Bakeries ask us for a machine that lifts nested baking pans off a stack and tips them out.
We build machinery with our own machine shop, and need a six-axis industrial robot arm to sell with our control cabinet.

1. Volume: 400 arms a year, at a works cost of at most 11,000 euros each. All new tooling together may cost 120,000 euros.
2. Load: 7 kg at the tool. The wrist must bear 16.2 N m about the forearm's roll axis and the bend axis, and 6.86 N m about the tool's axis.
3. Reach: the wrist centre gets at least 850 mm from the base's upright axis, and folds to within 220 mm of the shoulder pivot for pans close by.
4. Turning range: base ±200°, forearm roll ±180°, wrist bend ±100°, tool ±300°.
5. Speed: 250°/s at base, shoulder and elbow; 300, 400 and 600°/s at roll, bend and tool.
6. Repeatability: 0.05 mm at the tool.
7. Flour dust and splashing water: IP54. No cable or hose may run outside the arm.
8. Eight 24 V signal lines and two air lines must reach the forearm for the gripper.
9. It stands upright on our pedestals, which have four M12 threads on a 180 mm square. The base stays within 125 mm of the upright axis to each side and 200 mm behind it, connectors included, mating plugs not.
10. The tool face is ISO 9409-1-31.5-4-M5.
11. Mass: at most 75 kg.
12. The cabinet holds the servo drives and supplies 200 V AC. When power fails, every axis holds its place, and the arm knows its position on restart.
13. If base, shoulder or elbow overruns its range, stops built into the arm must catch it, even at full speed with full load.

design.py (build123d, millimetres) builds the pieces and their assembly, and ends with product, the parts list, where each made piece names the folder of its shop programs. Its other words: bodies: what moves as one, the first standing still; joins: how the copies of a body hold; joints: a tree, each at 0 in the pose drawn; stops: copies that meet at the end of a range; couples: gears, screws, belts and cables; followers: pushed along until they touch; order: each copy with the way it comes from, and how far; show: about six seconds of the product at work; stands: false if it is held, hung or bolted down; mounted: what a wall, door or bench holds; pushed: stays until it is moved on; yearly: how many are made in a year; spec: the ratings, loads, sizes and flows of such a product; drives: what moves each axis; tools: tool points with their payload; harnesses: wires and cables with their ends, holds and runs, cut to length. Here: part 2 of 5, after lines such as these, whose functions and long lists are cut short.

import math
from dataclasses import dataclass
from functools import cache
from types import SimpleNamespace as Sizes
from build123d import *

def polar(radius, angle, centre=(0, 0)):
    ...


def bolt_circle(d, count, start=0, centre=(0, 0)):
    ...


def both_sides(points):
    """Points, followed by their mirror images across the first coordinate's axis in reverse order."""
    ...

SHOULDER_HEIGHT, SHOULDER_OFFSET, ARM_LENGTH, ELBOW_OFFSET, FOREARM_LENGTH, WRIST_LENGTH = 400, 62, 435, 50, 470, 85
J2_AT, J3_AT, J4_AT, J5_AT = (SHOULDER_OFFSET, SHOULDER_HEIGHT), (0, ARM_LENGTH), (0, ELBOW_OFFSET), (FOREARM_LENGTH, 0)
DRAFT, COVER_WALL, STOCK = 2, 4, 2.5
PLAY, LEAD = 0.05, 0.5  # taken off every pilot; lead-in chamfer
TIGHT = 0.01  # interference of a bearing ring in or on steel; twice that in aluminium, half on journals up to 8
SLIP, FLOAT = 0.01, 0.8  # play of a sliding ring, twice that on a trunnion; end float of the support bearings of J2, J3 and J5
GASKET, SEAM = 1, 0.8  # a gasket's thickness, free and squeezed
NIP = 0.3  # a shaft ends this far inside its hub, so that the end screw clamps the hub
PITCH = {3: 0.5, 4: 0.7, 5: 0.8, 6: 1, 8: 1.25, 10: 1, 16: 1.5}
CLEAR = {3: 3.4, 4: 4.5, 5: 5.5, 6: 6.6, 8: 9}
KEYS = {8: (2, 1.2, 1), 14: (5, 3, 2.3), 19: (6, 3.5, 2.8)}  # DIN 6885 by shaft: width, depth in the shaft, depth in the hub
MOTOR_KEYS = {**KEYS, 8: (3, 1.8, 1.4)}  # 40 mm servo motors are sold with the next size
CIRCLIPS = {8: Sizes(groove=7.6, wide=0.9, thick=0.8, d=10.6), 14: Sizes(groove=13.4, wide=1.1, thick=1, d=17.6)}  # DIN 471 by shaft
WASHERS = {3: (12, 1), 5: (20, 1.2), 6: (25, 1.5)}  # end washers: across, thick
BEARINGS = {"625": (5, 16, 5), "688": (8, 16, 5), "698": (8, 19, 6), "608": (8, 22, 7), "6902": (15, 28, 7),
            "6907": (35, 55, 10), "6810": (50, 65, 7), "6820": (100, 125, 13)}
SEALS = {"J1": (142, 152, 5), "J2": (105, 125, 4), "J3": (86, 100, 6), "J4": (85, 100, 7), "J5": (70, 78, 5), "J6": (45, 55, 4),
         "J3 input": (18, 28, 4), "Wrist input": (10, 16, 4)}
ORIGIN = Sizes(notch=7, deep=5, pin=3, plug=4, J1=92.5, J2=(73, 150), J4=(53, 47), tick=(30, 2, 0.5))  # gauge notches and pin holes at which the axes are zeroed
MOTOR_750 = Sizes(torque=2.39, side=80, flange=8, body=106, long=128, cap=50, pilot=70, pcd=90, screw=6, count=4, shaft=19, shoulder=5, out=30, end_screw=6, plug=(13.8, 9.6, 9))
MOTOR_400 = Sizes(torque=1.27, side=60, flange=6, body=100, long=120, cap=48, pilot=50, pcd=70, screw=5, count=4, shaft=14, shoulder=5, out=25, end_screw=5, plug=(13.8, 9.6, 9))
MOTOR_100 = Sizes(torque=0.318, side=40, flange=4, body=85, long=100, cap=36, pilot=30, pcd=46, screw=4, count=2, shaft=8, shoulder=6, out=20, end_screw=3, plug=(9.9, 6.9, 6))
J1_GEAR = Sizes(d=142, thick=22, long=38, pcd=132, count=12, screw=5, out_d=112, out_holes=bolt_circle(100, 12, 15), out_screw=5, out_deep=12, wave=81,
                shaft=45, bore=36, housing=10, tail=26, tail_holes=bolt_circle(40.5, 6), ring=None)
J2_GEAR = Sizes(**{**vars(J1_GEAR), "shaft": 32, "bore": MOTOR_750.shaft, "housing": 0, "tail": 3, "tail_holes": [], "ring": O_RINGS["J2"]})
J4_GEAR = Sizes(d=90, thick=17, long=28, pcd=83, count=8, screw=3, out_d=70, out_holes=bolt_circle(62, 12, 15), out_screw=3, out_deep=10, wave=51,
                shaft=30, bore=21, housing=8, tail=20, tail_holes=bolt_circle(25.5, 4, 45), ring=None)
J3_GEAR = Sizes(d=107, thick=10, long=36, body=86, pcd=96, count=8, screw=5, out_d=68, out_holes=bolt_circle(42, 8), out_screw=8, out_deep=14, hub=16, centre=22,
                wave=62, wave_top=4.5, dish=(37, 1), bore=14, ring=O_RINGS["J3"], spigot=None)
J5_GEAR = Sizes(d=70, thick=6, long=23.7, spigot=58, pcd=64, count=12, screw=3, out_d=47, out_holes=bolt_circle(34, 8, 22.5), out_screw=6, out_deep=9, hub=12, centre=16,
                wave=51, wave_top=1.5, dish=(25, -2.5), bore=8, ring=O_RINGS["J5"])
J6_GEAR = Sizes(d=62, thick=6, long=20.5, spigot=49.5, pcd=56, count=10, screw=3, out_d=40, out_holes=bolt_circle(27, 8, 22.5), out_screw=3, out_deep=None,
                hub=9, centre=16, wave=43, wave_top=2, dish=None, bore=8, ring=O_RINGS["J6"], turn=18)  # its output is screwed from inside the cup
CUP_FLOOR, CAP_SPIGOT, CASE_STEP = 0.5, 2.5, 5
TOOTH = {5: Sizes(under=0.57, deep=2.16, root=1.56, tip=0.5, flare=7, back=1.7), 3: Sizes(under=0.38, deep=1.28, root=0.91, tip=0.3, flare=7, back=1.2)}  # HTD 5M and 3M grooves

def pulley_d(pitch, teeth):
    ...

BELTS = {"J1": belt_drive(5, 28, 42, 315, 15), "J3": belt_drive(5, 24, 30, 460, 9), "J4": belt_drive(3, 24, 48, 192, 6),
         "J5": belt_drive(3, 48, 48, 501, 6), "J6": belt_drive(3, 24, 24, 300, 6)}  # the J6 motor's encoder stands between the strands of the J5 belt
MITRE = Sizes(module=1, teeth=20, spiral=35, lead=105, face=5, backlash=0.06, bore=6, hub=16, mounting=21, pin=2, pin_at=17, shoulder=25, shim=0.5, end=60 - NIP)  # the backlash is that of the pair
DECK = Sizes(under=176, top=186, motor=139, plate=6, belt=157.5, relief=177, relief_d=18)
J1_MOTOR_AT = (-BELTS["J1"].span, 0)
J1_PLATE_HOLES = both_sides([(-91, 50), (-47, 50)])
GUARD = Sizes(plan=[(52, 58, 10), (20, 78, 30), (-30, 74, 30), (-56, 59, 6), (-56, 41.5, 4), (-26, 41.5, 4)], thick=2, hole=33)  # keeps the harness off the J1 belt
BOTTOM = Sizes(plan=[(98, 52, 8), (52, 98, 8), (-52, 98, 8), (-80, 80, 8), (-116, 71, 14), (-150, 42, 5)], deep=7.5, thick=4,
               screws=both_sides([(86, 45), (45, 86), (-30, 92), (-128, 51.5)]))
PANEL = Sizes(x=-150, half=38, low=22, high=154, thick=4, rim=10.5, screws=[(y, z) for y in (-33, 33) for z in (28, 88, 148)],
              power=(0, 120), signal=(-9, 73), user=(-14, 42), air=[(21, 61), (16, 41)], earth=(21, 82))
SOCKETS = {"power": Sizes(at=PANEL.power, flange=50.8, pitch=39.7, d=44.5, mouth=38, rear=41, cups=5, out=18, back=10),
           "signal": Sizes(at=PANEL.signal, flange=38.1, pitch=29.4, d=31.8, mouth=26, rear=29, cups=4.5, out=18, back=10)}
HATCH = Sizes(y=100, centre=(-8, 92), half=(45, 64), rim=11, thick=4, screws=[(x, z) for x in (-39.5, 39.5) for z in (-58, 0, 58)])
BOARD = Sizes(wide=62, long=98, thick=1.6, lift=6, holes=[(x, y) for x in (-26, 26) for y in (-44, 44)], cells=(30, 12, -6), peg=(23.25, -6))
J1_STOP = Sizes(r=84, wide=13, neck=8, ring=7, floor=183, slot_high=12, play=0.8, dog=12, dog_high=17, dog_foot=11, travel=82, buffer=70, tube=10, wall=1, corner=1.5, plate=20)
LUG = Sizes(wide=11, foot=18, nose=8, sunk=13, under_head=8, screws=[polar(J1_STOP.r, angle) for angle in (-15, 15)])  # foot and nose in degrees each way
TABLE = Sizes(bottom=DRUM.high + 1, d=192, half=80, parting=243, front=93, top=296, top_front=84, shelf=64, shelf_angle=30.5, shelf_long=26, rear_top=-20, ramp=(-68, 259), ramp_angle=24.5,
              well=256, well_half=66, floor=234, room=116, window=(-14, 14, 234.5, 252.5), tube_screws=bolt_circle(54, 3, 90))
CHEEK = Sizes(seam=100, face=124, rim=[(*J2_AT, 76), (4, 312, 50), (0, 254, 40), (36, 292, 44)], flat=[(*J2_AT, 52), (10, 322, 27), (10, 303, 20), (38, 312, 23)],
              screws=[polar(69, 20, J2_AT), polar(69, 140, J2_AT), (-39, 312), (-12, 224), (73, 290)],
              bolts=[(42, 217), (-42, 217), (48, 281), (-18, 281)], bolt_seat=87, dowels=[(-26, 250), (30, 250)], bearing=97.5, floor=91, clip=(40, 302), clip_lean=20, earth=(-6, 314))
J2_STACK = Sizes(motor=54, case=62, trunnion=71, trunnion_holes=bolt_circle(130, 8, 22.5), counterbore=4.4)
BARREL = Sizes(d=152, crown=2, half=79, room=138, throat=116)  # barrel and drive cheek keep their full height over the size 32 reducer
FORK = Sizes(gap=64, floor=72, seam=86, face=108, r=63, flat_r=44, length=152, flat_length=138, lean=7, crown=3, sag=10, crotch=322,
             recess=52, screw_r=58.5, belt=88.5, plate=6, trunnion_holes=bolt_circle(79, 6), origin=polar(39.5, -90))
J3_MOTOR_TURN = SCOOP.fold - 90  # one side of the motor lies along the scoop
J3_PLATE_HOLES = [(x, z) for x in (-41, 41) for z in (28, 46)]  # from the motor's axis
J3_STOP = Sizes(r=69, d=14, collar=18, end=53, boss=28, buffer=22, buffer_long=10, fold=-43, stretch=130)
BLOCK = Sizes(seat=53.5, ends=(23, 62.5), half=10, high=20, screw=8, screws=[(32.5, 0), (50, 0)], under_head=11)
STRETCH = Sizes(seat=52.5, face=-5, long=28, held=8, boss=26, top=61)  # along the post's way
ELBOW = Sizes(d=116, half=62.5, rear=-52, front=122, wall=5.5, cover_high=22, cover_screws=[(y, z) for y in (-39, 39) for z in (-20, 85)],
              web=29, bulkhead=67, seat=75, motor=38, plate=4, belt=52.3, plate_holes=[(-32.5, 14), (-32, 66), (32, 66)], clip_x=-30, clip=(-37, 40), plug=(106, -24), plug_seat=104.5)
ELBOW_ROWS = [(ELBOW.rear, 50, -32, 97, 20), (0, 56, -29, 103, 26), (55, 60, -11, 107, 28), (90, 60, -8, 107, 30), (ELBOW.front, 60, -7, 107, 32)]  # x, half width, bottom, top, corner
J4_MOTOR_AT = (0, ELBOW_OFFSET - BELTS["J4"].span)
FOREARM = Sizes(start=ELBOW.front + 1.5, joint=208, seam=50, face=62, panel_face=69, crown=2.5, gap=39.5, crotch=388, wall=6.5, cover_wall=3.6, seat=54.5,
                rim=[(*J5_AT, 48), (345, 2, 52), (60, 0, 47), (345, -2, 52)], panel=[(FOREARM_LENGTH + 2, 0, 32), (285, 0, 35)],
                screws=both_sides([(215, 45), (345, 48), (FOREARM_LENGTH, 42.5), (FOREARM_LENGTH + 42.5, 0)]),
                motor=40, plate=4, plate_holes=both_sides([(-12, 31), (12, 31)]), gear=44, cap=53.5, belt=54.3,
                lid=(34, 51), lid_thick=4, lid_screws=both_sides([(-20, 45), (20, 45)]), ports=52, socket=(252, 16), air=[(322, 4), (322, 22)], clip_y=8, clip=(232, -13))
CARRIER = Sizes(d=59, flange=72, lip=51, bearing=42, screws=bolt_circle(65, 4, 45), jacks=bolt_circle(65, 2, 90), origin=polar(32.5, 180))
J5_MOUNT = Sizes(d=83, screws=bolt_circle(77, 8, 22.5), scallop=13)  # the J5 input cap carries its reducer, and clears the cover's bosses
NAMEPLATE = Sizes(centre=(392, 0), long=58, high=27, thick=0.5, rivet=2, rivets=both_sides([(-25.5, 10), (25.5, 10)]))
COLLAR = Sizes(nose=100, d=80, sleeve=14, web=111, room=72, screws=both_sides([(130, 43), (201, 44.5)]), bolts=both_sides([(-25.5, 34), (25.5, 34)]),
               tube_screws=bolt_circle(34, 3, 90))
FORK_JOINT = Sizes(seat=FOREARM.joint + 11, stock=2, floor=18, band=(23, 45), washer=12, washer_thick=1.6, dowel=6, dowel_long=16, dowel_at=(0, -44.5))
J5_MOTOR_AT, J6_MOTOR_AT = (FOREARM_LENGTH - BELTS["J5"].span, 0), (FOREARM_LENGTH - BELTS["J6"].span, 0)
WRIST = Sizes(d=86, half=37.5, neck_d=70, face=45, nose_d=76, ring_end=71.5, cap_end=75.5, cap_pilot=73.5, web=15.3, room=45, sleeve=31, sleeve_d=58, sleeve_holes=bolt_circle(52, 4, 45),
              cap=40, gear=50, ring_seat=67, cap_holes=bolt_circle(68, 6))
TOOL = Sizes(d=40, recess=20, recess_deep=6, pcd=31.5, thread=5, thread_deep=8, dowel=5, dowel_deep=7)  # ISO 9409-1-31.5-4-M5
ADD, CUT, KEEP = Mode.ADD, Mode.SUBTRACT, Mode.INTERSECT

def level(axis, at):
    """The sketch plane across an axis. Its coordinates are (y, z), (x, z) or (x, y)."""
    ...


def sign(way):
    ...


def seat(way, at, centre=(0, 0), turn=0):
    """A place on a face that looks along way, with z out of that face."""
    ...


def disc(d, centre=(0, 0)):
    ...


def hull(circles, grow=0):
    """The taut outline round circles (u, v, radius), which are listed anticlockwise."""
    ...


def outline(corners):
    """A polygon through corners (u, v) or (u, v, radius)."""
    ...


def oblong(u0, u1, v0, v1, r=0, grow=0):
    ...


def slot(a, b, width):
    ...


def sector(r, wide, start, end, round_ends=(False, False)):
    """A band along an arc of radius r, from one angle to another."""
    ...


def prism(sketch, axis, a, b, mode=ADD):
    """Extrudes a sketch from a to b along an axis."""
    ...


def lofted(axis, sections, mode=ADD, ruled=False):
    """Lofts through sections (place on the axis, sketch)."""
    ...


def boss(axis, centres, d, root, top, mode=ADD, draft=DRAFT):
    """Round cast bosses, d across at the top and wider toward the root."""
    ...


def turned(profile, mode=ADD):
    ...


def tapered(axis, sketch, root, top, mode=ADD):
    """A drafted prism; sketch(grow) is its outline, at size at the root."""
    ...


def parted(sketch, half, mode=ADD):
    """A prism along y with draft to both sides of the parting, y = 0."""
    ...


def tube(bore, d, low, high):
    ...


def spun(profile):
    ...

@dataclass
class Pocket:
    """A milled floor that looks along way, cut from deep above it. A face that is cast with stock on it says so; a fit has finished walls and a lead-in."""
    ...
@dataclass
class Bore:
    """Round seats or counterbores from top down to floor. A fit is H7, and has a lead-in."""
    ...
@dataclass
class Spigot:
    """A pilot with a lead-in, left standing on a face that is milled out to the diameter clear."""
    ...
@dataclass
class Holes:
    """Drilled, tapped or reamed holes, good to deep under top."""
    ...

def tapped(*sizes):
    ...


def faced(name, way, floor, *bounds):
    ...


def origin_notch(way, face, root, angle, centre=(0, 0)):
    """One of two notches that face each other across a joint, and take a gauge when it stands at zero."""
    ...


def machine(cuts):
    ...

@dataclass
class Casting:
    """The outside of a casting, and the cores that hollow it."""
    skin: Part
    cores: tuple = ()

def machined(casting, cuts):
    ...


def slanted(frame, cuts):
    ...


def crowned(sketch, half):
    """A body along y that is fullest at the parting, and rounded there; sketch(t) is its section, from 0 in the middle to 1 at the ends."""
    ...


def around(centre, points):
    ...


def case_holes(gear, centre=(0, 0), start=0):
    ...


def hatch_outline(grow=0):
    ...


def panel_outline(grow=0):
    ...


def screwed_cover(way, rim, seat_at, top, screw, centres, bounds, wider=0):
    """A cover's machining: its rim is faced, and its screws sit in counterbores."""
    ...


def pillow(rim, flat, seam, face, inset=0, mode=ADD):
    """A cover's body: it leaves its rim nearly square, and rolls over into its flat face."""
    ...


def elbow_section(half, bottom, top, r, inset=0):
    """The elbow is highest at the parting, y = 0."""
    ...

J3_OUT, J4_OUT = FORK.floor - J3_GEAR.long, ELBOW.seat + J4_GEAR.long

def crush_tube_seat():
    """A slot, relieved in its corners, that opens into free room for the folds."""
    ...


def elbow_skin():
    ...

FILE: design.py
def elbow_core():
    """The room inside the elbow."""
    y, z = ELBOW.clip
    with BuildPart() as core:
        lofted("X", [(x, elbow_section(*row, ELBOW.wall)) for x, *row in ELBOW_ROWS])
        prism(disc(ELBOW.d - 2 * ELBOW.wall - 3), "Y", -45, ELBOW.web - 2)
        prism(oblong(ELBOW.rear + 9, ELBOW.bulkhead, -70, 120), "Y", -70, 70, KEEP)
        prism(elbow_section(*ELBOW_ROWS[0][1:], 6.5), "X", ELBOW.rear - 30, ELBOW.rear + 12)
        add(seat("+Y", 0) * spun([(0, ELBOW.web - 2), (J3_GEAR.body + 11, ELBOW.web - 2, 4), (J3_GEAR.body + 13, 70), (0, 70)]), mode=CUT)
        prism(disc(78), "Y", -70, -50, CUT)
        prism(disc(28, polar(BLOCK.seat - 4, J3_STOP.fold)), "Y", BLOCK.ends[0] - 4, 70, CUT)
        boss("X", ELBOW.cover_screws, 13, ELBOW.rear + 14, ELBOW.rear - 2, CUT)
        boss("X", ELBOW.plate_holes, 11, ELBOW.bulkhead + 1, ELBOW.motor + ELBOW.plate - 2, CUT)
        prism(oblong(-70, y + 7, z - 7, z + 7, 3), "X", ELBOW.clip_x - 1.5, ELBOW.clip_x + 10, CUT)
        add(seat("+X", 0, J4_AT) * spun([(0, 60), (J4_GEAR.out_d - 4, 60), (J4_GEAR.out_d - 4, ELBOW.seat + STOCK), (J4_GEAR.d - 5, ELBOW.seat + STOCK), (J4_GEAR.d - 5, 155), (0, 155)]))
        parted(lambda g: oblong(ELBOW.rear - 26, 150, -90, 140, 0, g), 70, KEEP)
    return core.part


@cache
def elbow_casting():
    return Casting(elbow_skin(), [elbow_core()])


ELBOW_CUTS = [
    faced("drive side", "+Y", ELBOW.half, -30, 30, -30, 30),
    Bore("seal seat", "+Y", SEALS["J3"][1], ELBOW.half, ELBOW.half - SEALS["J3"][2], fit=True),
    Bore("room for the J3 reducer", "+Y", J3_GEAR.body + 2, ELBOW.half - SEALS["J3"][2], J3_OUT + 1.5),
    Bore("J3 output seat", "+Y", J3_GEAR.out_d, J3_OUT + 1.5, J3_OUT, fit=True),
    Holes("J3 output", "+Y", CLEAR[J3_GEAR.out_screw], J3_OUT, 10, J3_GEAR.out_holes),
    Pocket("seat of the crush tube", "+Y", STRETCH.seat, crush_tube_seat(), STRETCH.top - STRETCH.seat),
    faced("cable side", "-Y", -ELBOW.half, -30, 30, -30, 30),
    Bore("bearing seat", "-Y", BEARINGS["6810"][1] - 2 * TIGHT, -ELBOW.half, -55, fit=True),
    Bore("bearing shoulder", "-Y", 61, -55, -44),
    Bore("seat of the output screws", "-Y", 58, ELBOW.web - 3, ELBOW.web),
    Holes("origin pin, with J3 at 90 degrees", "-Y", ORIGIN.pin, -ELBOW.half, 6, [FORK.origin], "ream"),
    faced("front", "+X", ELBOW.front, -60, 60, -7, 107),
    Bore("seal seat", "+X", SEALS["J4"][1], ELBOW.front, ELBOW.front - 8, [J4_AT], True),
    Bore("J4 reducer seat", "+X", J4_GEAR.d, ELBOW.front - 8, ELBOW.seat, [J4_AT], True),
    Bore("bulkhead opening", "+X", J4_GEAR.out_d + 2, ELBOW.seat, ELBOW.bulkhead - 1, [J4_AT]),
    tapped("J4 reducer", "+X", J4_GEAR.screw, ELBOW.seat, 9.5, case_holes(J4_GEAR, J4_AT)),
    origin_notch("+X", ELBOW.front, ORIGIN.J4[0], 90, J4_AT),
    faced("cover face", "-X", ELBOW.rear, -60, 60, -32, 96),
    Bore("motor plate pads", "-X", 21, ELBOW.motor + 1, ELBOW.motor + ELBOW.plate, ELBOW.plate_holes),
    Pocket("clip pad", "-X", ELBOW.clip_x, oblong(ELBOW.clip[0] - 5.5, ELBOW.clip[0] + 20, ELBOW.clip[1] - 15, ELBOW.clip[1] + 15, 7), 3),
    tapped("cover", "-X", 4, ELBOW.rear, 9, ELBOW.cover_screws),
    tapped("motor plate", "-X", 4, ELBOW.motor + ELBOW.plate, 10, ELBOW.plate_holes),
    tapped("clip", "-X", 4, ELBOW.clip_x, 12, [ELBOW.clip]),
    Bore("grease plug seat", "+Z", 11, 109, ELBOW.plug_seat, [ELBOW.plug]),
    tapped("grease plug", "+Z", 5, ELBOW.plug_seat, 20, [ELBOW.plug]),
]
FOLD_FRAME = Rot(0, -J3_STOP.fold, 0)
FOLD_CUTS = [Pocket("stop block seat", "+X", BLOCK.seat, oblong(BLOCK.ends[0], BLOCK.ends[1] + 8, -BLOCK.half, BLOCK.half, 4, 0.2), 5),
             tapped("stop block", "+X", BLOCK.screw, BLOCK.seat, 12.5, BLOCK.screws)]


def make_elbow_housing():
    with BuildPart() as elbow:
        add(machined(elbow_casting(), ELBOW_CUTS))
        slanted(FOLD_FRAME, FOLD_CUTS)
    return elbow.part


@cache
def elbow_cover_casting():
    rim = ELBOW.rear - SEAM
    dome = lambda k: [(rim - (ELBOW.cover_high - k) * h, elbow_section(*ELBOW_ROWS[0][1:], inset + k * (1.1 - 0.5 * h))) for h, inset in ((0, 0), (0.4, 2.5), (0.8, 8), (1, 13))]
    with BuildPart() as room:
        lofted("X", dome(COVER_WALL))
        boss("X", ELBOW.cover_screws, 19, rim - ELBOW.cover_high, rim + 1, CUT)
    with BuildPart() as cover:
        lofted("X", dome(0))
    return Casting(cover.part, [room.part])


ELBOW_COVER_CUTS = screwed_cover("-X", ELBOW.rear - SEAM, ELBOW.rear - 5, ELBOW.rear - ELBOW.cover_high - 1, 4, ELBOW.cover_screws, (-55, 55, -32, 96), 3)


def make_elbow_cover():
    return machined(elbow_cover_casting(), ELBOW_COVER_CUTS)


# ---------------------------------------------------------------- forearm


def forearm_body(start, end, half=FOREARM.seam + 1, inset=0):
    add(crowned(lambda t: hull(FOREARM.rim, FOREARM.crown * (1 - t * (1 + t) / 2) - inset), FOREARM.seam))
    prism(oblong(start, end, -90, 90), "Y", -half, half, KEEP)


def collar_skin():
    with BuildPart() as skin:
        forearm_body(FOREARM.start, FOREARM.joint)
        prism(disc(COLLAR.d + 2 * STOCK), "X", COLLAR.nose, FOREARM.start + 1)
    return skin.part


def collar_core():
    """The room inside the collar."""
    with BuildPart() as core:
        forearm_body(FOREARM.start + 9, FOREARM.joint - 13, FOREARM.seam - 8, FOREARM.wall)
        prism(disc(COLLAR.room - 2 * STOCK), "X", COLLAR.web + STOCK, FOREARM.joint + 30)
        parted(lambda g: oblong(100, FOREARM.joint + 26, -70, 70, 0, g), 60, KEEP)
        for side in (1, -1):
            tapered("Y", lambda g: oblong(FOREARM.start + 12, FOREARM.joint - 15, -36, 36, 8, g), side * 38, side * 70)
    return core.part


@cache
def collar_casting():
    return Casting(collar_skin(), [collar_core()])


COLLAR_CUTS = [
    faced("joint face", "+X", FOREARM.joint, -50, 50, -55, 55),
    Bore("pilot for the fork", "+X", COLLAR.room, FOREARM.joint, FOREARM.joint - 14, fit=True),
    Bore("seat of the output screws", "+X", COLLAR.room - 1, FOREARM.start + 10, COLLAR.web),
    tapped("fork", "+X", 6, FOREARM.joint, 15, COLLAR.bolts),
    Holes("fork dowel", "+X", FORK_JOINT.dowel, FOREARM.joint, FORK_JOINT.dowel_long / 2, [FORK_JOINT.dowel_at], "ream"),
    faced("nose", "-X", COLLAR.nose, -45, 45, -45, 45),
    Spigot("seat of the seal sleeve", "-X", COLLAR.d, COLLAR.nose, FOREARM.start, 170),
    origin_notch("-X", FOREARM.start, ORIGIN.J4[1], 90),
    Bore("J4 output seat", "-X", J4_GEAR.out_d, COLLAR.nose, J4_OUT, fit=True),
    Bore("cable tube seat", "-X", 22, J4_OUT, COLLAR.web + 4, fit=True),
    Holes("J4 output", "-X", CLEAR[J4_GEAR.out_screw], J4_OUT, 12, J4_GEAR.out_holes),
    tapped("cable tube", "-X", 3, J4_OUT, 12, COLLAR.tube_screws),
    *[cut for way in ("+Y", "-Y") for y in [sign(way) * FOREARM.seam] for cut in (
        faced("cover face", way, y, FOREARM.start, FOREARM.joint, -55, 55), tapped("cover", way, 3, y, 7, COLLAR.screws))],
]


def make_forearm_collar():
    return machined(collar_casting(), COLLAR_CUTS)


def forearm_skin():
    with BuildPart() as skin:
        forearm_body(FOREARM.joint, 600)
        prism(disc(COLLAR.room + 2 * STOCK), "X", FOREARM.joint - 4, FOREARM.joint + 1)
    return skin.part


def motor_bay(grow=0):
    return oblong(222, FOREARM.crotch - 7, -40, 40, 7, grow)


def forearm_core():
    """The room for the wrist between the cheeks, and the motor room."""
    x, z = FOREARM.clip
    with BuildPart() as core:
        forearm_body(FORK_JOINT.seat + FORK_JOINT.stock, FOREARM.crotch - 8, FOREARM.motor - 7, FOREARM.wall)
        for u, _ in (FOREARM.socket, FOREARM.air[0]):
            prism(oblong(u - 13, u + 13, FOREARM.ports - 7, 70, 4), "Y", -8, 60, CUT)  # pads for the threads of the ports
        prism(disc(54), "X", FOREARM.joint - 30, FOREARM.joint + 15)
        parted(lambda g: oblong(FOREARM.joint - 26, 500, -70, 70, 0, g), 60, KEEP)
        prism(oblong(-31, 31, -40, 40, 5), "X", FOREARM.crotch - 10, FOREARM.crotch + 10)
        parted(lambda g: oblong(FOREARM.crotch + 1.5, FOREARM_LENGTH + 68, -72, 72, 5, g), FOREARM.gap)
        for side in (1, -1):
            tapered("Y", lambda g: oblong(224, FOREARM.crotch - 9, -24, 24, 4, g), side * 30, side * (FOREARM.motor + 4))
            tapered("Y", lambda g: motor_bay(g - 1.5), side * (FOREARM.motor + STOCK), side * 70)
        prism(oblong(FOREARM.joint + 6, x + 7, -70, z + 5, 3), "Y", FOREARM.clip_y, FOREARM.clip_y + 8, CUT)
    return core.part


@cache
def forearm_casting():
    return Casting(forearm_skin(), [forearm_core()])


FOREARM_CUTS = [
    *[cut for way, motor in (("+Y", J5_MOTOR_AT), ("-Y", J6_MOTOR_AT)) for side in [sign(way)] for cut in (
        faced("cover face", way, side * FOREARM.seam, FOREARM.joint, 520, -55, 55),
        Pocket("motor bay", way, side * FOREARM.motor, motor_bay(), FOREARM.seam - FOREARM.motor),
        *[Pocket("seat of a collar bolt", way, side * FORK_JOINT.floor, oblong(FORK_JOINT.seat, FORK_JOINT.seat + 12, *sorted(k * z for z in FORK_JOINT.band), 4.5), FOREARM.seam - FORK_JOINT.floor)
          for k in (1, -1)],
        tapped("cover", way, 3, side * FOREARM.seam, 7, FOREARM.screws),
        tapped("motor plate", way, 4, side * FOREARM.motor, 9, around(motor, FOREARM.plate_holes)))],
    Bore("J5 reducer seat", "+Y", J5_GEAR.d, FOREARM.seam, FOREARM.gap - 1, [J5_AT], True),
    tapped("J5 input cap", "+Y", 3, FOREARM.seam, 7.5, around(J5_AT, J5_MOUNT.screws)),
    Bore("seat of the bearing carrier", "-Y", CARRIER.d, -FOREARM.seam, 1 - FOREARM.gap, [J5_AT], True),
    tapped("bearing carrier", "-Y", 3, -FOREARM.seam, 7.5, around(J5_AT, CARRIER.screws)),
    Holes("origin pin", "-Y", ORIGIN.pin, -FOREARM.seam, 11.5, around(J5_AT, [CARRIER.origin]), "ream"),
    tapped("clip", "-Y", 4, FOREARM.clip_y, 10, [FOREARM.clip]),
    faced("pilot end", "-X", FOREARM.joint - 4, -40, 40, -40, 40),
    Spigot("pilot", "-X", COLLAR.room - PLAY, FOREARM.joint - 4, FOREARM.joint, 170),
    Holes("collar bolts", "-X", CLEAR[6], FOREARM.joint, FORK_JOINT.seat - FOREARM.joint + 1, COLLAR.bolts),
    Holes("collar dowel", "-X", FORK_JOINT.dowel, FOREARM.joint, FORK_JOINT.dowel_long / 2 + LEAD, [FORK_JOINT.dowel_at], "ream"),
    Pocket("lid seat", "+X", FOREARM.crotch, oblong(-38, 38, -75, 75), 4),
    tapped("lid", "+X", 3, FOREARM.crotch, 7, FOREARM.lid_screws),
    Bore("gripper socket seat", "+Z", 23, 57, FOREARM.ports, [FOREARM.socket]),
    Bore("air union seats", "+Z", 16, 57, FOREARM.ports, FOREARM.air),
    tapped("gripper socket", "+Z", 16, FOREARM.ports, 10.5, [FOREARM.socket]),
    tapped("air unions", "+Z", 10, FOREARM.ports, 10, FOREARM.air),
]


def make_forearm_fork():
    return machined(forearm_casting(), FOREARM_CUTS)


def side_cover(start, end, screws, panel):
    """A length of the forearm's side cover, with or without the raised panel over the belt."""
    rim, wall = FOREARM.seam + SEAM, FOREARM.cover_wall

    def body(inset):
        pillow(FOREARM.rim, [(x, z, r - 10) for x, z, r in FOREARM.rim], rim, FOREARM.face, inset)
        lofted("Y", [(y, oblong(start + inset + k, end - inset - k, -90, 90)) for y, k in ((rim - 1, 0), (70, 0.4))], KEEP)
        if panel:
            lofted("Y", [(FOREARM.face - inset - 1, hull(FOREARM.panel, 1 - inset / 2)), (FOREARM.panel_face - inset, hull(FOREARM.panel, -4 - inset / 2))])
    with BuildPart() as room:
        body(wall)
        boss("Y", screws, 11, FOREARM.panel_face, FOREARM.seam, CUT)
    with BuildPart() as cover:
        body(0)
    return Casting(cover.part, [room.part])


@cache
def forearm_cover_casting():
    return side_cover(FOREARM.joint + 0.5, 600, FOREARM.screws, True)


@cache
def collar_cover_casting():
    return side_cover(FOREARM.start, FOREARM.joint - 0.5, COLLAR.screws, False)


FOREARM_COVER_CUTS = screwed_cover("+Y", FOREARM.seam + SEAM, FOREARM.seat, FOREARM.face, 3, FOREARM.screws, (FOREARM.joint, 520, -55, 55))
FOREARM_COVER_CUTS.insert(2, Holes("nameplate", "+Y", NAMEPLATE.rivet, FOREARM.panel_face, 4.5, around(NAMEPLATE.centre, NAMEPLATE.rivets), "ream"))
COLLAR_COVER_CUTS = screwed_cover("+Y", FOREARM.seam + SEAM, FOREARM.seat, FOREARM.face, 3, COLLAR.screws, (FOREARM.start, FOREARM.joint, -55, 55))


def make_forearm_cover():
    return machined(forearm_cover_casting(), FOREARM_COVER_CUTS)


def make_collar_cover():
    return machined(collar_cover_casting(), COLLAR_COVER_CUTS)


# ---------------------------------------------------------------- wrist

J5_OUT, J6_OUT = FOREARM.gear - J5_GEAR.long, WRIST.gear + J6_GEAR.long
J6_SCREWS = case_holes(J6_GEAR, start=J6_GEAR.turn)[1:-1]  # the two holes over the J5 reducer stay empty


@cache
def wrist_casting():
    with BuildPart() as wrist:
        add(seat("+Y", 0) * spun([(0, -WRIST.half), (WRIST.d - 2, -WRIST.half), (WRIST.d + 1, 0), (WRIST.d - 2, WRIST.half), (0, WRIST.half)]))
        add(seat("+X", 0, turn=30) * spun([(0, 0), (WRIST.neck_d, 0), (WRIST.nose_d - 1.5, WRIST.face), (0, WRIST.face)]))
        boss("Y", [(0, 0)], J5_GEAR.d - 4, WRIST.half, J5_OUT + 4, CUT)
    with BuildPart() as core:
        room, mouth = WRIST.room - 2 * STOCK, WRIST.sleeve_d - 4
        add(seat("-Y", 0, turn=180) * spun([(0, STOCK - WRIST.web), (room, STOCK - WRIST.web, 2), (room, WRIST.sleeve + STOCK), (mouth, WRIST.sleeve + STOCK), (mouth - 2, 60), (0, 60)]))
        add(seat("+X", 0, turn=30) * spun([(0, 0), (24, 0), (24, 68), (0, 69)]))
    return Casting(wrist.part, [core.part])


WRIST_CUTS = [
    faced("drive side", "+Y", WRIST.half, -40, 40, -40, 40),
    Bore("seal seat", "+Y", SEALS["J5"][1], WRIST.half, WRIST.half - SEALS["J5"][2], fit=True),
    Bore("room for the J5 reducer", "+Y", J5_GEAR.d + 1.5, WRIST.half - SEALS["J5"][2], J5_OUT + 1.2),
    Bore("J5 output seat", "+Y", J5_GEAR.out_d, J5_OUT + 1.2, J5_OUT, fit=True),
    Holes("J5 output", "+Y", CLEAR[J5_GEAR.out_screw], J5_OUT, 6, J5_GEAR.out_holes),
    faced("sleeve side", "-Y", -WRIST.half, -40, 40, -40, 40),
    Bore("room for the sleeve's flange", "-Y", WRIST.sleeve_d + 1, -WRIST.half, -WRIST.sleeve),
    Bore("sleeve seat and gear room", "-Y", WRIST.room, -WRIST.sleeve, WRIST.web, fit=True),
    tapped("sleeve", "-Y", 3, -WRIST.sleeve, 7, WRIST.sleeve_holes),
    Holes("origin pin", "-Y", ORIGIN.pin, -WRIST.half, 6, [CARRIER.origin], "ream"),
    faced("nose face", "+X", WRIST.face, -40, 40, -40, 40),
    Bore("J6 reducer seat", "+X", J6_GEAR.d, WRIST.face, WRIST.cap, fit=True),
    Bore("room for the J6 input cap", "+X", 30, WRIST.cap, 8),
    tapped("J6 reducer", "+X", J6_GEAR.screw, WRIST.cap, 9, J6_SCREWS),
]


def make_wrist_housing():
    return machined(wrist_casting(), WRIST_CUTS)


# ---------------------------------------------------------------- turned pieces but for the nose


@dataclass
class Turned:
    """A profile of corners (diameter, z, chamfer), what is milled after it, a shaft's tapped end, and its circlip (shaft, z of the hub it holds)."""
    profile: list
    cuts: tuple = ()
    end_hole: Holes = None
    circlip: tuple = None


def turned_piece(sizes):
    with BuildPart() as piece:
        turned(sizes.profile)
        if sizes.circlip:
            shaft, z = sizes.circlip
            turned(tube(CIRCLIPS[shaft].groove, shaft + 1, z - CIRCLIPS[shaft].wide, z), CUT)
        machine([*sizes.cuts, *([sizes.end_hole] if sizes.end_hole else [])])
    return piece.part


def through(name, screw, top, deep, centres):
    return Holes(name, "+Z", CLEAR[screw], top, deep + 0.5, centres)


def keyseat(shaft, start, end):
    wide, deep, _ = KEYS[shaft]
    return Pocket("keyseat", "+X", shaft / 2 - deep, slot((0, start + wide / 2), (0, end - wide / 2), wide), deep)


def motor_holes(motor, turn=0):
    return bolt_circle(motor.pcd, motor.count, 45 + turn)


def input_cap(gear, bearing, thick, across, cuts):
    """Closes a cup-type reducer, pilots in its spline, and carries the input shaft's lip seal and outer bearing."""
    d, pilot = BEARINGS[bearing][1], spline_pilot(gear)
    low, lip = seal_at(gear) - gear.thick, round(0.87 * d)
    return Turned([(d + SLIP, low, 0.3), (d + 7, low), (d + 7, -CAP_SPIGOT), (pilot, -CAP_SPIGOT, 0.3), (pilot, 0), (across, 0), (across, thick, 0.2), (lip, thick), (lip, thick - 1), (d + SLIP, thick - 1)], cuts)


def spline_pilot(gear):
    return gear.wave + 1.1 - 2 * SLIP


def seal_at(gear):
    """Where the input shaft's lip seal begins, above the reducer's seat."""
    return gear.dish[1] + 0.5


J3_CAP_THICK, J5_CAP_THICK = 4, FOREARM.cap - FOREARM.gear - J5_GEAR.thick
J2_FLANGE_THICK, J3_HUB_END, WRIST_HUB_END = J2_STACK.case - J2_STACK.motor, 97.5, MITRE.end + NIP
J3_HUB, WRIST_HUB = FORK.floor + J3_GEAR.thick + J3_CAP_THICK - 1, FOREARM.cap - 1  # where pulley and bearing meet
J3_KEYS, J5_KEYS, LONG_KEY, SHORT_KEY = (62.7, 86), (35, FOREARM.cap), 10, 6
J3_TRACK, J5_TRACK = FORK.floor + J3_GEAR.dish[1], FOREARM.gear + J5_GEAR.dish[1]  # where wave generator and seal track meet
WAVE_HUB = 10  # a cup-type wave generator ends this far under its reducer's seat
TRUNNION_SEAT = BARREL.half - J2_STACK.counterbore
WRIST_JOURNAL, MITRE_SEAT = BEARINGS["698"][0] + TIGHT / 2, BEARINGS["698"][1] + SLIP
CROSS_SEAL, J6_CAP_FACE = MITRE.shoulder + 6.5, WRIST.gear - J6_GEAR.thick

J1_TUBE = Turned([(27, -101, 1), (31, -101, LEAD), (31, -10), (44 - PLAY, -10, LEAD), (44 - PLAY, 0), (62, 0), (62, 2, LEAD), (46, 2), (36, -2), (29, -6), (27, -10)],
                 [through("screws", 3, 2, 2, TABLE.tube_screws)])
J4_TUBE = Turned([(16.5, -75, LEAD), (19, -75, 0.3), (19, -8), (22 - PLAY, -8, LEAD), (22 - PLAY, 0), (42, 0), (42, 3, LEAD), (21, 3), (18, 0), (16.5, -5)], [through("screws", 3, 3, 3, COLLAR.tube_screws)])
J2_FLANGE = Turned([(MOTOR_750.pilot, 0.76), (MOTOR_750.pilot + 2.8, 0.76), (MOTOR_750.pilot + 2.8, 0), (J2_GEAR.d - PLAY, 0, LEAD),
                    (J2_GEAR.d - PLAY, J2_FLANGE_THICK, LEAD), (MOTOR_750.pilot, J2_FLANGE_THICK, LEAD)],
                   [through("reducer screws", J2_GEAR.screw, J2_FLANGE_THICK, J2_FLANGE_THICK, case_holes(J2_GEAR)),
                    tapped("motor", "+Z", MOTOR_750.screw, J2_FLANGE_THICK, J2_FLANGE_THICK + 2.5, motor_holes(MOTOR_750))])
J2_TRUNNION = Turned([(106, J2_STACK.trunnion), (J2_GEAR.d - PLAY, J2_STACK.trunnion, LEAD), (J2_GEAR.d - PLAY, BARREL.half, LEAD), (105, BARREL.half), (105, CHEEK.bearing - 13 - FLOAT, 0.3),
                      (100 - 2 * SLIP, CHEEK.bearing - 13 - FLOAT), (100 - 2 * SLIP, CHEEK.bearing, LEAD), (90, CHEEK.bearing, 2.5), (90, BARREL.half + 2)],
                     [Bore("screw seats", "+Z", 8, BARREL.half, TRUNNION_SEAT, J2_STACK.trunnion_holes), through("screws", 4, TRUNNION_SEAT, 4, J2_STACK.trunnion_holes)])
J3_TRUNNION = Turned([(42, 55, 2), (50 - 2 * SLIP, 55, LEAD), (50 - 2 * SLIP, 62 + FLOAT), (54, 62 + FLOAT), (54, FORK.gap), (68 - PLAY, FORK.gap, LEAD), (68 - PLAY, FORK.floor),
                      (90, FORK.floor), (90, FORK.floor + 5, LEAD), (42, FORK.floor + 5, 8)],
                     [through("screws", 4, FORK.floor + 5, 5, FORK.trunnion_holes), tapped("plug of the pin hole", "+Z", ORIGIN.plug, FORK.floor + 5, 7, [FORK.origin])])

WRIST_SLEEVE = Turned([(MITRE_SEAT, 24, 0.3), (WRIST.room - PLAY, 24, LEAD), (WRIST.room - PLAY, WRIST.sleeve), (WRIST.sleeve_d, WRIST.sleeve), (WRIST.sleeve_d, WRIST.sleeve + 4, 0.2),
                       (39, WRIST.sleeve + 4), (39, CARRIER.bearing - FLOAT),
                       (35 - 2 * SLIP, CARRIER.bearing - FLOAT), (35 - 2 * SLIP, FOREARM.cap, LEAD), (MITRE_SEAT, FOREARM.cap, 0.3), (MITRE_SEAT, WRIST_HUB - 6),
                       (16.5, WRIST_HUB - 6), (16.5, WRIST_HUB - 8), (14, WRIST_HUB - 8), (14, CROSS_SEAL + 4), (16, CROSS_SEAL + 4), (16, MITRE.shoulder + 6, 0.3), (MITRE_SEAT, MITRE.shoulder + 6)],
                      [through("screws", 3, WRIST.sleeve + 4, 4, WRIST.sleeve_holes)])
J3_CAP = input_cap(J3_GEAR, "6902", J3_CAP_THICK, J3_GEAR.d, [through("reducer screws", J3_GEAR.screw, J3_CAP_THICK, J3_CAP_THICK, case_holes(J3_GEAR))])
J5_CAP = input_cap(J5_GEAR, "688", J5_CAP_THICK, J5_MOUNT.d, [
    *[Pocket("scallop", "+Z", -LEAD, slot(c, (1.2 * c[0], 1.2 * c[1]), J5_MOUNT.scallop), J5_CAP_THICK + LEAD) for c in around((-FOREARM_LENGTH, 0), FOREARM.screws[2:5])],
    tapped("reducer", "+Z", J5_GEAR.screw, J5_CAP_THICK, J5_CAP_THICK + 1.5, case_holes(J5_GEAR)), through("screws", 3, J5_CAP_THICK, J5_CAP_THICK, J5_MOUNT.screws)])
J6_CAP = Turned([(MITRE_SEAT, 24, 0.3), (28, 24, LEAD), (28, WRIST.cap), (J6_GEAR.d - PLAY, WRIST.cap, LEAD), (J6_GEAR.d - PLAY, J6_CAP_FACE, 0.3),
                 (spline_pilot(J6_GEAR), J6_CAP_FACE), (spline_pilot(J6_GEAR), J6_CAP_FACE + CAP_SPIGOT, 0.3), (MITRE_SEAT, J6_CAP_FACE + CAP_SPIGOT, 0.3), (MITRE_SEAT, WRIST.cap - 2),
                 (16.5, WRIST.cap - 2), (16.5, MITRE.shoulder + 6), (MITRE_SEAT, MITRE.shoulder + 6)], [through("reducer screws", 3, J6_CAP_FACE, 4, J6_SCREWS)])
# The bearing is pressed in from the wrist's side, and is shut in between the carrier's lip and the sleeve's shoulder. Two jacking screws draw both out, which bares the sleeve's screws.
CARRIER_SEAT, CARRIER_LIP = BEARINGS["6907"][1] - 3 * TIGHT, CARRIER.bearing + BEARINGS["6907"][2]
J5_CARRIER = Turned([(CARRIER_SEAT, CARRIER.bearing - 1, LEAD), (CARRIER.d - PLAY, CARRIER.bearing - 1, LEAD), (CARRIER.d - PLAY, FOREARM.seam), (CARRIER.flange, FOREARM.seam),
                     (CARRIER.flange, FOREARM.cap, LEAD), (CARRIER.lip, FOREARM.cap), (CARRIER.lip, CARRIER_LIP), (CARRIER_SEAT, CARRIER_LIP)],
                    [through("screws", 3, FOREARM.cap, FOREARM.cap - FOREARM.seam, CARRIER.screws),
                     tapped("jacking screws and the plug of the pin hole", "+Z", ORIGIN.plug, FOREARM.cap, 5.5, [*CARRIER.jacks, CARRIER.origin])])
J4_SLEEVE = Turned([(COLLAR.d - 6 * TIGHT, 0), (SEALS["J4"][0], 0, 1), (SEALS["J4"][0], COLLAR.sleeve), (COLLAR.d - 6 * TIGHT, COLLAR.sleeve, LEAD)])
POST_SHANK, POST_COLLAR, POST_TOP = J3_STOP.d + 3 * TIGHT, J3_STOP.end + J3_STOP.buffer_long, FORK.seam - NIP
STOP_POST = Turned([(0, J3_STOP.end), (J3_STOP.d, J3_STOP.end, LEAD), (J3_STOP.d, POST_COLLAR, 0.3), (J3_STOP.collar, POST_COLLAR), (J3_STOP.collar, FORK.gap), (POST_SHANK, FORK.gap),
                    (POST_SHANK, POST_TOP, LEAD), (0, POST_TOP)], end_hole=tapped("end screw", "+Z", 6, POST_TOP, 11.5, [(0, 0)]))
J3_JOURNALS, J5_JOURNALS = (BEARINGS["608"][0] + TIGHT / 2, BEARINGS["6902"][0] + TIGHT), (BEARINGS["625"][0] + TIGHT / 2, WRIST_JOURNAL)
J3_SHAFT = Turned([(0, 38), (J3_JOURNALS[0], 38, LEAD), (J3_JOURNALS[0], 46), (11, 46), (11, 48), (14, 48, LEAD), (14, J3_TRACK), (18, J3_TRACK), (18, J3_HUB - 7, LEAD),
                   (J3_JOURNALS[1], J3_HUB - 7), (J3_JOURNALS[1], J3_HUB - NIP, 0.3), (14, J3_HUB - NIP), (14, J3_HUB_END - NIP, LEAD), (0, J3_HUB_END - NIP)],
                  [keyseat(14, z, z + LONG_KEY) for z in J3_KEYS], tapped("end screw", "+Z", 5, J3_HUB_END - NIP, 11, [(0, 0)]), (14, FORK.floor - WAVE_HUB))
WRIST_END_HOLE, WRIST_KEYSEAT = tapped("end screw", "+Z", 3, MITRE.end, 8, [(0, 0)]), keyseat(8, FOREARM.cap, WRIST_HUB_END + 3)
J5_SHAFT = Turned([(0, J5_OUT + 2), (J5_JOURNALS[0], J5_OUT + 2, 0.3), (J5_JOURNALS[0], J5_OUT + 8), (8, J5_OUT + 8, 0.3), (8, J5_TRACK), (10, J5_TRACK), (10, WRIST_HUB - 5, 0.3),
                   (WRIST_JOURNAL, WRIST_HUB - 5), (WRIST_JOURNAL, MITRE.end, 0.3), (0, MITRE.end)],
                  [keyseat(8, J5_KEYS[0], J5_KEYS[0] + SHORT_KEY), WRIST_KEYSEAT], WRIST_END_HOLE, (8, FOREARM.gear - WAVE_HUB))
# Each thrust ring backs an input shaft's inner bearing against the pull of the wave generator, and is faced to leave 0.05 of end play
J3_THRUST_RING, J5_THRUST_RING = (Turned(tube(BEARINGS[size][1] - 3, BEARINGS[size][1] - 0.1, 0, 2.95)) for size in ("608", "625"))
MITRE_BEARINGS = {"cross": (MITRE.shoulder, WRIST_HUB - 6), "nose": (MITRE.shoulder, WRIST.cap - 2)}
# Each spacer passes the end screw's pull from one inner ring to the other, so that the balls run free
LONG_SPACER, SHORT_SPACER = (Turned([(8.05, low + 6), (10, low + 6, 0.3), (10, high), (8.05, high)], []) for low, high in MITRE_BEARINGS.values())
NOSE_RING = Turned([(J6_GEAR.d + 0.3, WRIST.face + NIP, 0.3), (WRIST.nose_d, WRIST.face + NIP, LEAD), (WRIST.nose_d, WRIST.ring_end, 0.3), (WRIST.cap_pilot, WRIST.ring_end), (WRIST.cap_pilot, J6_OUT),
                    (J6_GEAR.d + 0.3, J6_OUT), (J6_GEAR.d + 0.3, WRIST.ring_seat), (J6_GEAR.spigot, WRIST.ring_seat), (J6_GEAR.spigot, J6_OUT - CASE_STEP, 0.3), (J6_GEAR.d + 0.3, J6_OUT - CASE_STEP)],
                   [through("reducer screws", 3, WRIST.ring_seat, WRIST.ring_seat - J6_OUT + CASE_STEP, J6_SCREWS), tapped("nose cap", "+Z", 3, J6_OUT, 6.5, WRIST.cap_holes)])
NOSE_CAP = Turned([(51, J6_OUT), (WRIST.cap_pilot - PLAY, J6_OUT, 0.3), (WRIST.cap_pilot - PLAY, WRIST.ring_end + 0.1), (WRIST.nose_d, WRIST.ring_end + 0.1), (WRIST.nose_d, WRIST.cap_end, LEAD),
                   (SEALS["J6"][1], WRIST.cap_end, 0.3), (SEALS["J6"][1], WRIST.ring_end), (51, WRIST.ring_end)],
                  [Bore("screw seats", "+Z", 6.4, WRIST.cap_end, WRIST.cap_end - 2, WRIST.cap_holes), through("screws", 3, WRIST.cap_end - 2, 3, WRIST.cap_holes),
                   Pocket("origin mark, for the flange's dowel hole at 90 degrees", "+Z", WRIST.cap_end - ORIGIN.tick[2], slot((0, ORIGIN.tick[0]), (0, WRIST.nose_d / 2), ORIGIN.tick[1]), ORIGIN.tick[2])])
TOOL_FLOOR = WRIST_LENGTH - TOOL.recess_deep
TOOL_FLANGE = Turned([(0, J6_OUT), (J6_GEAR.out_d, J6_OUT), (J6_GEAR.out_d, J6_OUT - 1.5, 0.3), (SEALS["J6"][0], J6_OUT - 1.5, LEAD), (SEALS["J6"][0], 78, LEAD), (TOOL.d, 78), (TOOL.d, WRIST_LENGTH, LEAD),
                      (TOOL.recess, WRIST_LENGTH, LEAD), (TOOL.recess, TOOL_FLOOR), (0, TOOL_FLOOR)],
                     [tapped("J6 output", "-Z", J6_GEAR.out_screw, J6_OUT, 6, J6_GEAR.out_holes),
                      tapped("tool", "+Z", TOOL.thread, WRIST_LENGTH, TOOL.thread_deep, bolt_circle(TOOL.pcd, 4, 45)),
                      Holes("tool dowel", "+Z", TOOL.dowel, WRIST_LENGTH, TOOL.dowel_deep, [(TOOL.pcd / 2, 0)], "ream")])


def make_stop_post():
    return turned_piece(STOP_POST)


def make_j1_cable_tube():
    return turned_piece(J1_TUBE)


def make_j4_cable_tube():
    return turned_piece(J4_TUBE)


def make_j2_motor_flange():
    return turned_piece(J2_FLANGE)


def make_j2_trunnion():
    return turned_piece(J2_TRUNNION)


def make_j3_trunnion():
    return turned_piece(J3_TRUNNION)


def make_wrist_sleeve():
    return turned_piece(WRIST_SLEEVE)


def make_j3_input_cap():
    return turned_piece(J3_CAP)


def make_j5_input_cap():
    return turned_piece(J5_CAP)


def make_j6_input_cap():
    return turned_piece(J6_CAP)


def make_j3_input_shaft():
    return turned_piece(J3_SHAFT)


def make_j5_input_shaft():
    return turned_piece(J5_SHAFT)


def make_long_spacer():
    return turned_piece(LONG_SPACER)


def make_short_spacer():
    return turned_piece(SHORT_SPACER)


def make_j3_thrust_ring():
    return turned_piece(J3_THRUST_RING)


def make_j5_thrust_ring():
    return turned_piece(J5_THRUST_RING)


def make_j4_seal_sleeve():
    return turned_piece(J4_SLEEVE)


def make_j5_bearing_carrier():
    return turned_piece(J5_CARRIER)


def make_nose_ring():
    return turned_piece(NOSE_RING)


def make_nose_cap():
    return turned_piece(NOSE_CAP)


def make_tool_flange():
    return turned_piece(TOOL_FLANGE)


# ---------------------------------------------------------------- mitre gears and pulleys

CONE = MITRE.module * MITRE.teeth / math.sqrt(2)  # from the apex to the heel of the teeth
ADDENDUM, DEDENDUM, TOE = 0.8 * MITRE.module, 1.25 * MITRE.module, 1 - MITRE.face / CONE


def on_cone(high, across=0, part=1):
    """A point high above the pitch cone and across a tooth gap, at that part of the way from apex to heel."""
    return Vector((CONE + high) / math.sqrt(2), across, (CONE - high) / math.sqrt(2)) * part


def flank(high):
    """Height and half width of a gap's 20 degree involute on the back cone."""
    involute = lambda a: math.tan(a) - a
    r, pressure = CONE + high, math.radians(20)
    angle = (math.pi * MITRE.module / 4 + MITRE.backlash / 4) / CONE + involute(math.acos(min(CONE * math.cos(pressure) / r, 1))) - involute(pressure)
    return r * math.cos(angle) - CONE, r * math.sin(angle)


def tooth_gap(part):
    sides = [[on_cone(h, side * w, part) for h, w in map(flank, (1.2 * MITRE.module, 0.3, -0.7 * MITRE.module))] for side in (1, -1)]
    root = Edge.make_three_point_arc(sides[0][2], on_cone(-DEDENDUM, 0, part), sides[1][2])
    return Wire([Edge.make_three_point_arc(*sides[0]), root, Edge.make_three_point_arc(*sides[1][::-1]), Edge.make_line(sides[1][0], sides[0][0])])


def cone_corner(high, part):
    point = on_cone(high, 0, part)
    return round(2 * point.X, 2), round(point.Z, 2)


MITRE_BACK = MITRE.shoulder - MITRE.shim  # a shim, chosen by the mounting distance that is marked on each gear, sets the mesh
HEEL, TOE_TIP = cone_corner(ADDENDUM, 1), cone_corner(ADDENDUM, TOE)
MITRE_NOSE = MITRE.bore + 1.5 * TIGHT


def pin_hole(across):
    return Holes("gear pin", "+X", MITRE.pin, across / 2, across + LEAD, [(0, MITRE.pin_at)])


MITRE_BLANK = Turned([(MITRE.bore, TOE_TIP[1] + 1.5), (TOE_TIP[0] - 3, TOE_TIP[1] + 1.5), TOE_TIP, HEEL, (MITRE.hub, HEEL[1] + (HEEL[0] - MITRE.hub) / 2),
                      (MITRE.hub, MITRE.mounting, LEAD), (MITRE.bore, MITRE.mounting, LEAD)], [pin_hole(MITRE.hub)])
MITRE_SHAFT = Turned([(0, 9), (MITRE_NOSE, 9, 0.3), (MITRE_NOSE, MITRE.mounting), (11, MITRE.mounting), (11, MITRE_BACK), (WRIST_JOURNAL, MITRE_BACK), (WRIST_JOURNAL, MITRE.end, 0.3), (0, MITRE.end)],
                     [WRIST_KEYSEAT, pin_hole(MITRE.bore + 1)], WRIST_END_HOLE)


def make_mitre_shaft():
    return turned_piece(MITRE_SHAFT)


def make_mitre_gear(hand):
    """A stock gear, whose teeth cross the rays of its cone at the spiral angle. hand is 1 for right and -1 for left."""
    winding = lambda part: hand * math.degrees(math.sqrt(2) * math.tan(math.radians(MITRE.spiral)) * math.log(2 * part / (1 + TOE)))
    gap = Solid.make_loft([Rot(0, 0, winding(part)) * tooth_gap(part) for part in (0.6, 0.72, 0.84, 0.96, 1.08)])
    with BuildPart() as gear:
        add(turned_piece(MITRE_BLANK))
        with PolarLocations(0, MITRE.teeth):
            add(gap, mode=CUT)
    return gear.part


@dataclass
class Pulley:
    """A timing pulley with one flange: its teeth run from that flange to the free end."""
    pitch: int
    teeth: int
    flange: float
    free: float
    bore: float
    key: tuple
    blank: Turned


def motor_pulley(belt, motor, belt_at):
    """z = 0 is the motor's face. The hub bears on the shaft's shoulder, and the end washer lies in a recess."""
    d, hub, floor, recess = pulley_d(belt.pitch, belt.small), motor.shaft + 10, motor.out + NIP, WASHERS[motor.end_screw][0] + 2
    low, top = belt_at - 0.3, belt_at + belt.wide + 0.7
    blank = Turned([(motor.shaft, motor.shoulder, 0.3), (hub, motor.shoulder, LEAD), (hub, low - 1.2), (d + 4, low - 1.2), (d + 4, low), (d, low),
                    (d, top, 0.3), (recess, top), (recess, floor), (motor.shaft, floor)])
    return Pulley(belt.pitch, belt.small, low, top, motor.shaft, MOTOR_KEYS[motor.shaft], blank)


def shaft_pulley(belt, bore, start, end, belt_at):
    """Clamped between a bearing's inner ring and the end washer."""
    d, low, top, recess = pulley_d(belt.pitch, belt.large), start + 1.5, belt_at + belt.wide + 0.3, bore + 8
    blank = Turned([(bore, start, 0.3), (1.25 * bore, start), (1.25 * bore, low), (d, low, 0.3), (d, top), (d + 4, top), (d + 4, end + 1.5), (recess, end + 1.5), (recess, end), (bore, end)])
    return Pulley(belt.pitch, belt.large, top, low, bore, KEYS[bore], blank)


def hollow_pulley(belt, gear, belt_at):
    """z = 0 is the reducer's seat. It pilots on the hollow input shaft, and is screwed to its end."""
    d, low, top = pulley_d(belt.pitch, belt.large), -gear.tail - 4, belt_at + belt.wide + 0.5
    blank = Turned([(gear.bore - 1, low), (d, low, 0.3), (d, top), (d + 4, top), (d + 4, top + 1.5), (gear.shaft, top + 1.5, LEAD), (gear.shaft, -gear.tail), (gear.bore - 1, -gear.tail)],
                   [Holes("screws", "-Z", 3.2, low, 4.5, gear.tail_holes)])
    return Pulley(belt.pitch, belt.large, top, low, gear.bore - 1, None, blank)


PULLEYS = {"J1 motor": motor_pulley(BELTS["J1"], MOTOR_750, DECK.belt - DECK.motor), "J1 input": hollow_pulley(BELTS["J1"], J1_GEAR, DECK.belt - DECK.top),
           "J3 motor": motor_pulley(BELTS["J3"], MOTOR_400, FORK.belt - FORK.floor), "J3 input": shaft_pulley(BELTS["J3"], 14, J3_HUB, J3_HUB_END, FORK.belt),
           "J4 input": hollow_pulley(BELTS["J4"], J4_GEAR, ELBOW.belt - ELBOW.seat),
           **{f"{name} motor": motor_pulley(BELTS[j], MOTOR_100, FOREARM.belt - FOREARM.motor) for name, j in (("J5", "J5"), ("wrist", "J6"))},
           **{f"{name} input": shaft_pulley(BELTS[j], 8, WRIST_HUB, WRIST_HUB_END, FOREARM.belt) for name, j in (("J5", "J5"), ("wrist", "J6"))}}


def keyway(bore, key, low, high):
    wide, _, deep = key
    prism(oblong(0, bore / 2 + deep, -wide / 2, wide / 2), "Z", low, high, CUT)


def groove_flank(pitch, teeth, inset=0):
    """One side of an HTD groove that opens along x, or a line inset from it: the ends and middles of its root arc and of its tip arc, between which the flank is straight."""
    tooth, r = TOOTH[pitch], pulley_d(pitch, teeth) / 2
    root, square = (r - tooth.deep + tooth.root, 0), 90 + tooth.flare
    at_rim = tooth.flare + math.degrees(math.asin((tooth.root + tooth.tip - root[0] * math.sin(math.radians(tooth.flare))) / (r - tooth.tip)))
    arc = lambda centre, radius, start, end: [polar(radius, angle, centre) for angle in (start, (start + end) / 2, end)]
    return arc(root, tooth.root - inset, 180, square), arc(polar(r - tooth.tip, at_rim), tooth.tip + inset, square - 180, at_rim)


def groove_outline(pitch, teeth):
    (bottom, _, foot), tip = groove_flank(pitch, teeth)
    outside, mirrored = (tip[2][0] + 1, tip[2][1]), lambda p: (p[0], -p[1])
    side = [Edge.make_line(foot, tip[0]), Edge.make_three_point_arc(*tip), Edge.make_line(tip[2], outside)]
    return Face(Wire([Edge.make_three_point_arc(mirrored(foot), bottom, foot), *side, Edge.make_line(outside, mirrored(outside)), *[edge.mirror(Plane.XZ) for edge in side[::-1]]]))


def pulley(name):
    sizes = PULLEYS[name]
    groove = Solid.extrude(level("Z", sizes.flange) * groove_outline(sizes.pitch, sizes.teeth), (0, 0, sizes.free - sizes.flange))
    with BuildPart() as wheel:
        add(turned_piece(sizes.blank))
        with PolarLocations(0, sizes.teeth):
            add(groove, mode=CUT)
        if sizes.key:
            keyway(sizes.bore, sizes.key, 0, 120)
    return wheel.part


def make_j1_motor_pulley():
    return pulley("J1 motor")


def make_j1_input_pulley():
    return pulley("J1 input")


def make_j3_motor_pulley():
    return pulley("J3 motor")


def make_j3_input_pulley():
    return pulley("J3 input")


def make_j4_input_pulley():
    return pulley("J4 input")


def make_j5_motor_pulley():
    return pulley("J5 motor")


def make_j5_input_pulley():
    return pulley("J5 input")


def make_wrist_motor_pulley():
    return pulley("wrist motor")


def make_wrist_input_pulley():
    return pulley("wrist input")


# ---------------------------------------------------------------- sheet pieces but for the name and index plates


@dataclass
class Plate:
    """A flat outline with the openings that are cut with it, and what is machined afterwards."""
    sketch: Face
    thick: float
    openings: tuple = ()
    cuts: tuple = ()


def plate(sizes):
    with BuildPart() as piece:
        extrude(sizes.sketch, sizes.thick, dir=(0, 0, 1))
        for opening in sizes.openings:
            prism(opening, "Z", -1, sizes.thick + 1, CUT)
        machine(sizes.cuts)
    return piece.part


def screw_holes(screw, centres):
    return [disc(CLEAR[screw], centre) for centre in centres]


def tapped_through(name, screw, thick, centres):
    return tapped(name, "+Z", screw, thick, thick + 2.5 * PITCH[screw], centres)


def motor_plate(sketch, thick, motor, screw, centres, travel, turn=0):
    """The slots let the plate slide by travel each way, to tension the belt."""
    slots = [slot((u - travel[0], v - travel[1]), (u + travel[0], v + travel[1]), CLEAR[screw]) for u, v in centres]
    return Plate(sketch, thick, [disc(motor.pilot - 2), *slots], [Bore("motor pilot", "-Z", motor.pilot, 0, thick + 0.5, fit=True),
                                                                 tapped("motor", "-Z", motor.screw, 0, thick + 2.5 * PITCH[motor.screw], motor_holes(motor, turn))])


def tongue(half_angle, cleared, floor):
    """Leaves the part of the lug or the dog that runs in the narrow groove of the base."""
    return Pocket("tongue", "+Z", floor, (sector(J1_STOP.r, 34, -cleared, cleared) - sector(J1_STOP.r, J1_STOP.neck - J1_STOP.play, -half_angle, half_angle)).face(), J1_STOP.plate - floor)


def socket_holes(sizes):
    return [(u * sizes.pitch / 2, v * sizes.pitch / 2) for u in (-1, 1) for v in (-1, 1)]


PANEL_SOCKET_HOLES, HATCH_SCREWS = [c for sizes in SOCKETS.values() for c in around(sizes.at, socket_holes(sizes))], around(HATCH.centre, HATCH.screws)
BOTTOM_OUTLINE = outline(both_sides([(x - math.copysign(1, x), y - 1, r) for x, y, r in BOTTOM.plan]))
BOTTOM_OPENING = hull([(0, 0, 91), (-100, 44, 16), (-136, 26, 7), (-136, -26, 7), (-100, -44, 16)])
FORK_LID_OUTLINE = oblong(-FOREARM.lid[0], FOREARM.lid[0], -FOREARM.lid[1], FOREARM.lid[1], 4)
PLATES = {
    "j1_motor_plate": motor_plate(outline(both_sides([(42, 59, 12), (-31, 59, 5), (-41, 40, 5)])), DECK.plate, MOTOR_750, 6, around((-J1_MOTOR_AT[0], 0), J1_PLATE_HOLES), (1.5, 0)),
    "j3_motor_plate": motor_plate(outline([(49, 55, 5), (-49, 55, 5), (-49, 0, 10), (-35, -26, 10), (-16, -37.5, 10), (16, -37.5, 10), (35, -26, 10), (49, 0, 10)]),
                                  FORK.plate, MOTOR_400, 5, J3_PLATE_HOLES, (0, 1.5), J3_MOTOR_TURN - FORK.lean),
    "j4_motor_plate": motor_plate(outline([(20.5, -21, 3), (20.5, 21, 3), (-14, 21, 4), (-14, 54, 8), (20, 54, 3), (25, 48, 2), (39, 48, 3), (39, 66, 6), (-39, 66, 6), (-39, 48, 3), (-28, 41, 3),
                                           (-28, 19, 3), (-41, 13, 3), (-41, -4, 4), (-20, -21, 4)]),
                                  ELBOW.plate, MOTOR_100, 4, around((0, -J4_MOTOR_AT[1]), ELBOW.plate_holes), (0, 1.5), -90),
    "wrist_motor_plate": motor_plate(oblong(-22, 22, -38, 38, 6), FOREARM.plate, MOTOR_100, 4, FOREARM.plate_holes, (1.5, 0)),
    "belt_guard": Plate(outline(both_sides(GUARD.plan)), GUARD.thick, [disc(GUARD.hole), *screw_holes(6, J1_PLATE_HOLES[1:3])]),
    "bottom_plate": Plate(BOTTOM_OUTLINE, BOTTOM.thick, screw_holes(4, BOTTOM.screws)),
    "connector_panel": Plate(panel_outline(), PANEL.thick, [*screw_holes(4, PANEL.screws), *[disc(sizes.rear + 1, sizes.at) for sizes in SOCKETS.values()]],
                             [tapped_through("sockets", 3, PANEL.thick, PANEL_SOCKET_HOLES), tapped_through("earth screw", 4, PANEL.thick, [PANEL.earth]),
                              tapped_through("air unions", 10, PANEL.thick, PANEL.air), tapped_through("gripper socket", 16, PANEL.thick, [PANEL.user])]),
    "battery_lid": Plate(hatch_outline(), HATCH.thick, screw_holes(4, HATCH_SCREWS), [Holes("standoffs", "+Z", 4.2, HATCH.thick, HATCH.thick + 1, around(HATCH.centre, BOARD.holes))]),
    "fork_lid": Plate(FORK_LID_OUTLINE, FOREARM.lid_thick, screw_holes(3, FOREARM.lid_screws)),
    "nameplate": Plate(oblong(-NAMEPLATE.long / 2, NAMEPLATE.long / 2, -NAMEPLATE.high / 2, NAMEPLATE.high / 2, 2), NAMEPLATE.thick, [disc(NAMEPLATE.rivet + 0.3, c) for c in NAMEPLATE.rivets]),
    "stop_block": Plate(outline(both_sides([(BLOCK.ends[1], BLOCK.half, 0.5), (BLOCK.ends[0], BLOCK.half, 4.5)])), BLOCK.high, (),
                        [Bore("screw seats", "+Z", 14, BLOCK.high, BLOCK.under_head, BLOCK.screws), through("screws", BLOCK.screw, BLOCK.under_head, BLOCK.under_head, BLOCK.screws)]),
    "stop_lug": Plate(sector(J1_STOP.r, LUG.wide, -LUG.foot, LUG.foot, (True, True)), J1_STOP.plate, (),
                      [tongue(LUG.nose, LUG.foot + 12, LUG.sunk), Bore("screw seats", "+Z", 7.5, LUG.sunk, LUG.under_head, LUG.screws), through("screws", 4, LUG.under_head, LUG.under_head, LUG.screws)]),
    "stop_dog": Plate(sector(J1_STOP.r, J1_STOP.wide - 0.25, -J1_STOP.dog, J1_STOP.dog), J1_STOP.plate, (),
                      [faced("top", "+Z", J1_STOP.dog_high, J1_STOP.r, J1_STOP.r, 0, 0), tongue(J1_STOP.dog + 1, J1_STOP.dog + 8, J1_STOP.dog_foot)]),
    "bottom_gasket": Plate(BOTTOM_OUTLINE, GASKET, [BOTTOM_OPENING, *screw_holes(4, BOTTOM.screws)]),
    "fork_lid_gasket": Plate(FORK_LID_OUTLINE, GASKET, [oblong(-30, 30, -40, 40, 5), *screw_holes(3, FOREARM.lid_screws)]),
    "panel_gasket": Plate(panel_outline(0.4), GASKET, [panel_outline(-PANEL.rim), *screw_holes(4, PANEL.screws)]),
    "battery_lid_gasket": Plate(hatch_outline(0.4), GASKET, [hatch_outline(-HATCH.rim), *screw_holes(4, HATCH_SCREWS)]),
}


def make_j1_motor_plate():
    return plate(PLATES["j1_motor_plate"])


def make_j3_motor_plate():
    return plate(PLATES["j3_motor_plate"])


def make_j4_motor_plate():
    return plate(PLATES["j4_motor_plate"])


def make_wrist_motor_plate():
    return plate(PLATES["wrist_motor_plate"])


def make_belt_guard():
    return plate(PLATES["belt_guard"])


def make_bottom_plate():
    return plate(PLATES["bottom_plate"])


def make_connector_panel():
    return plate(PLATES["connector_panel"])


def make_battery_lid():
    return plate(PLATES["battery_lid"])
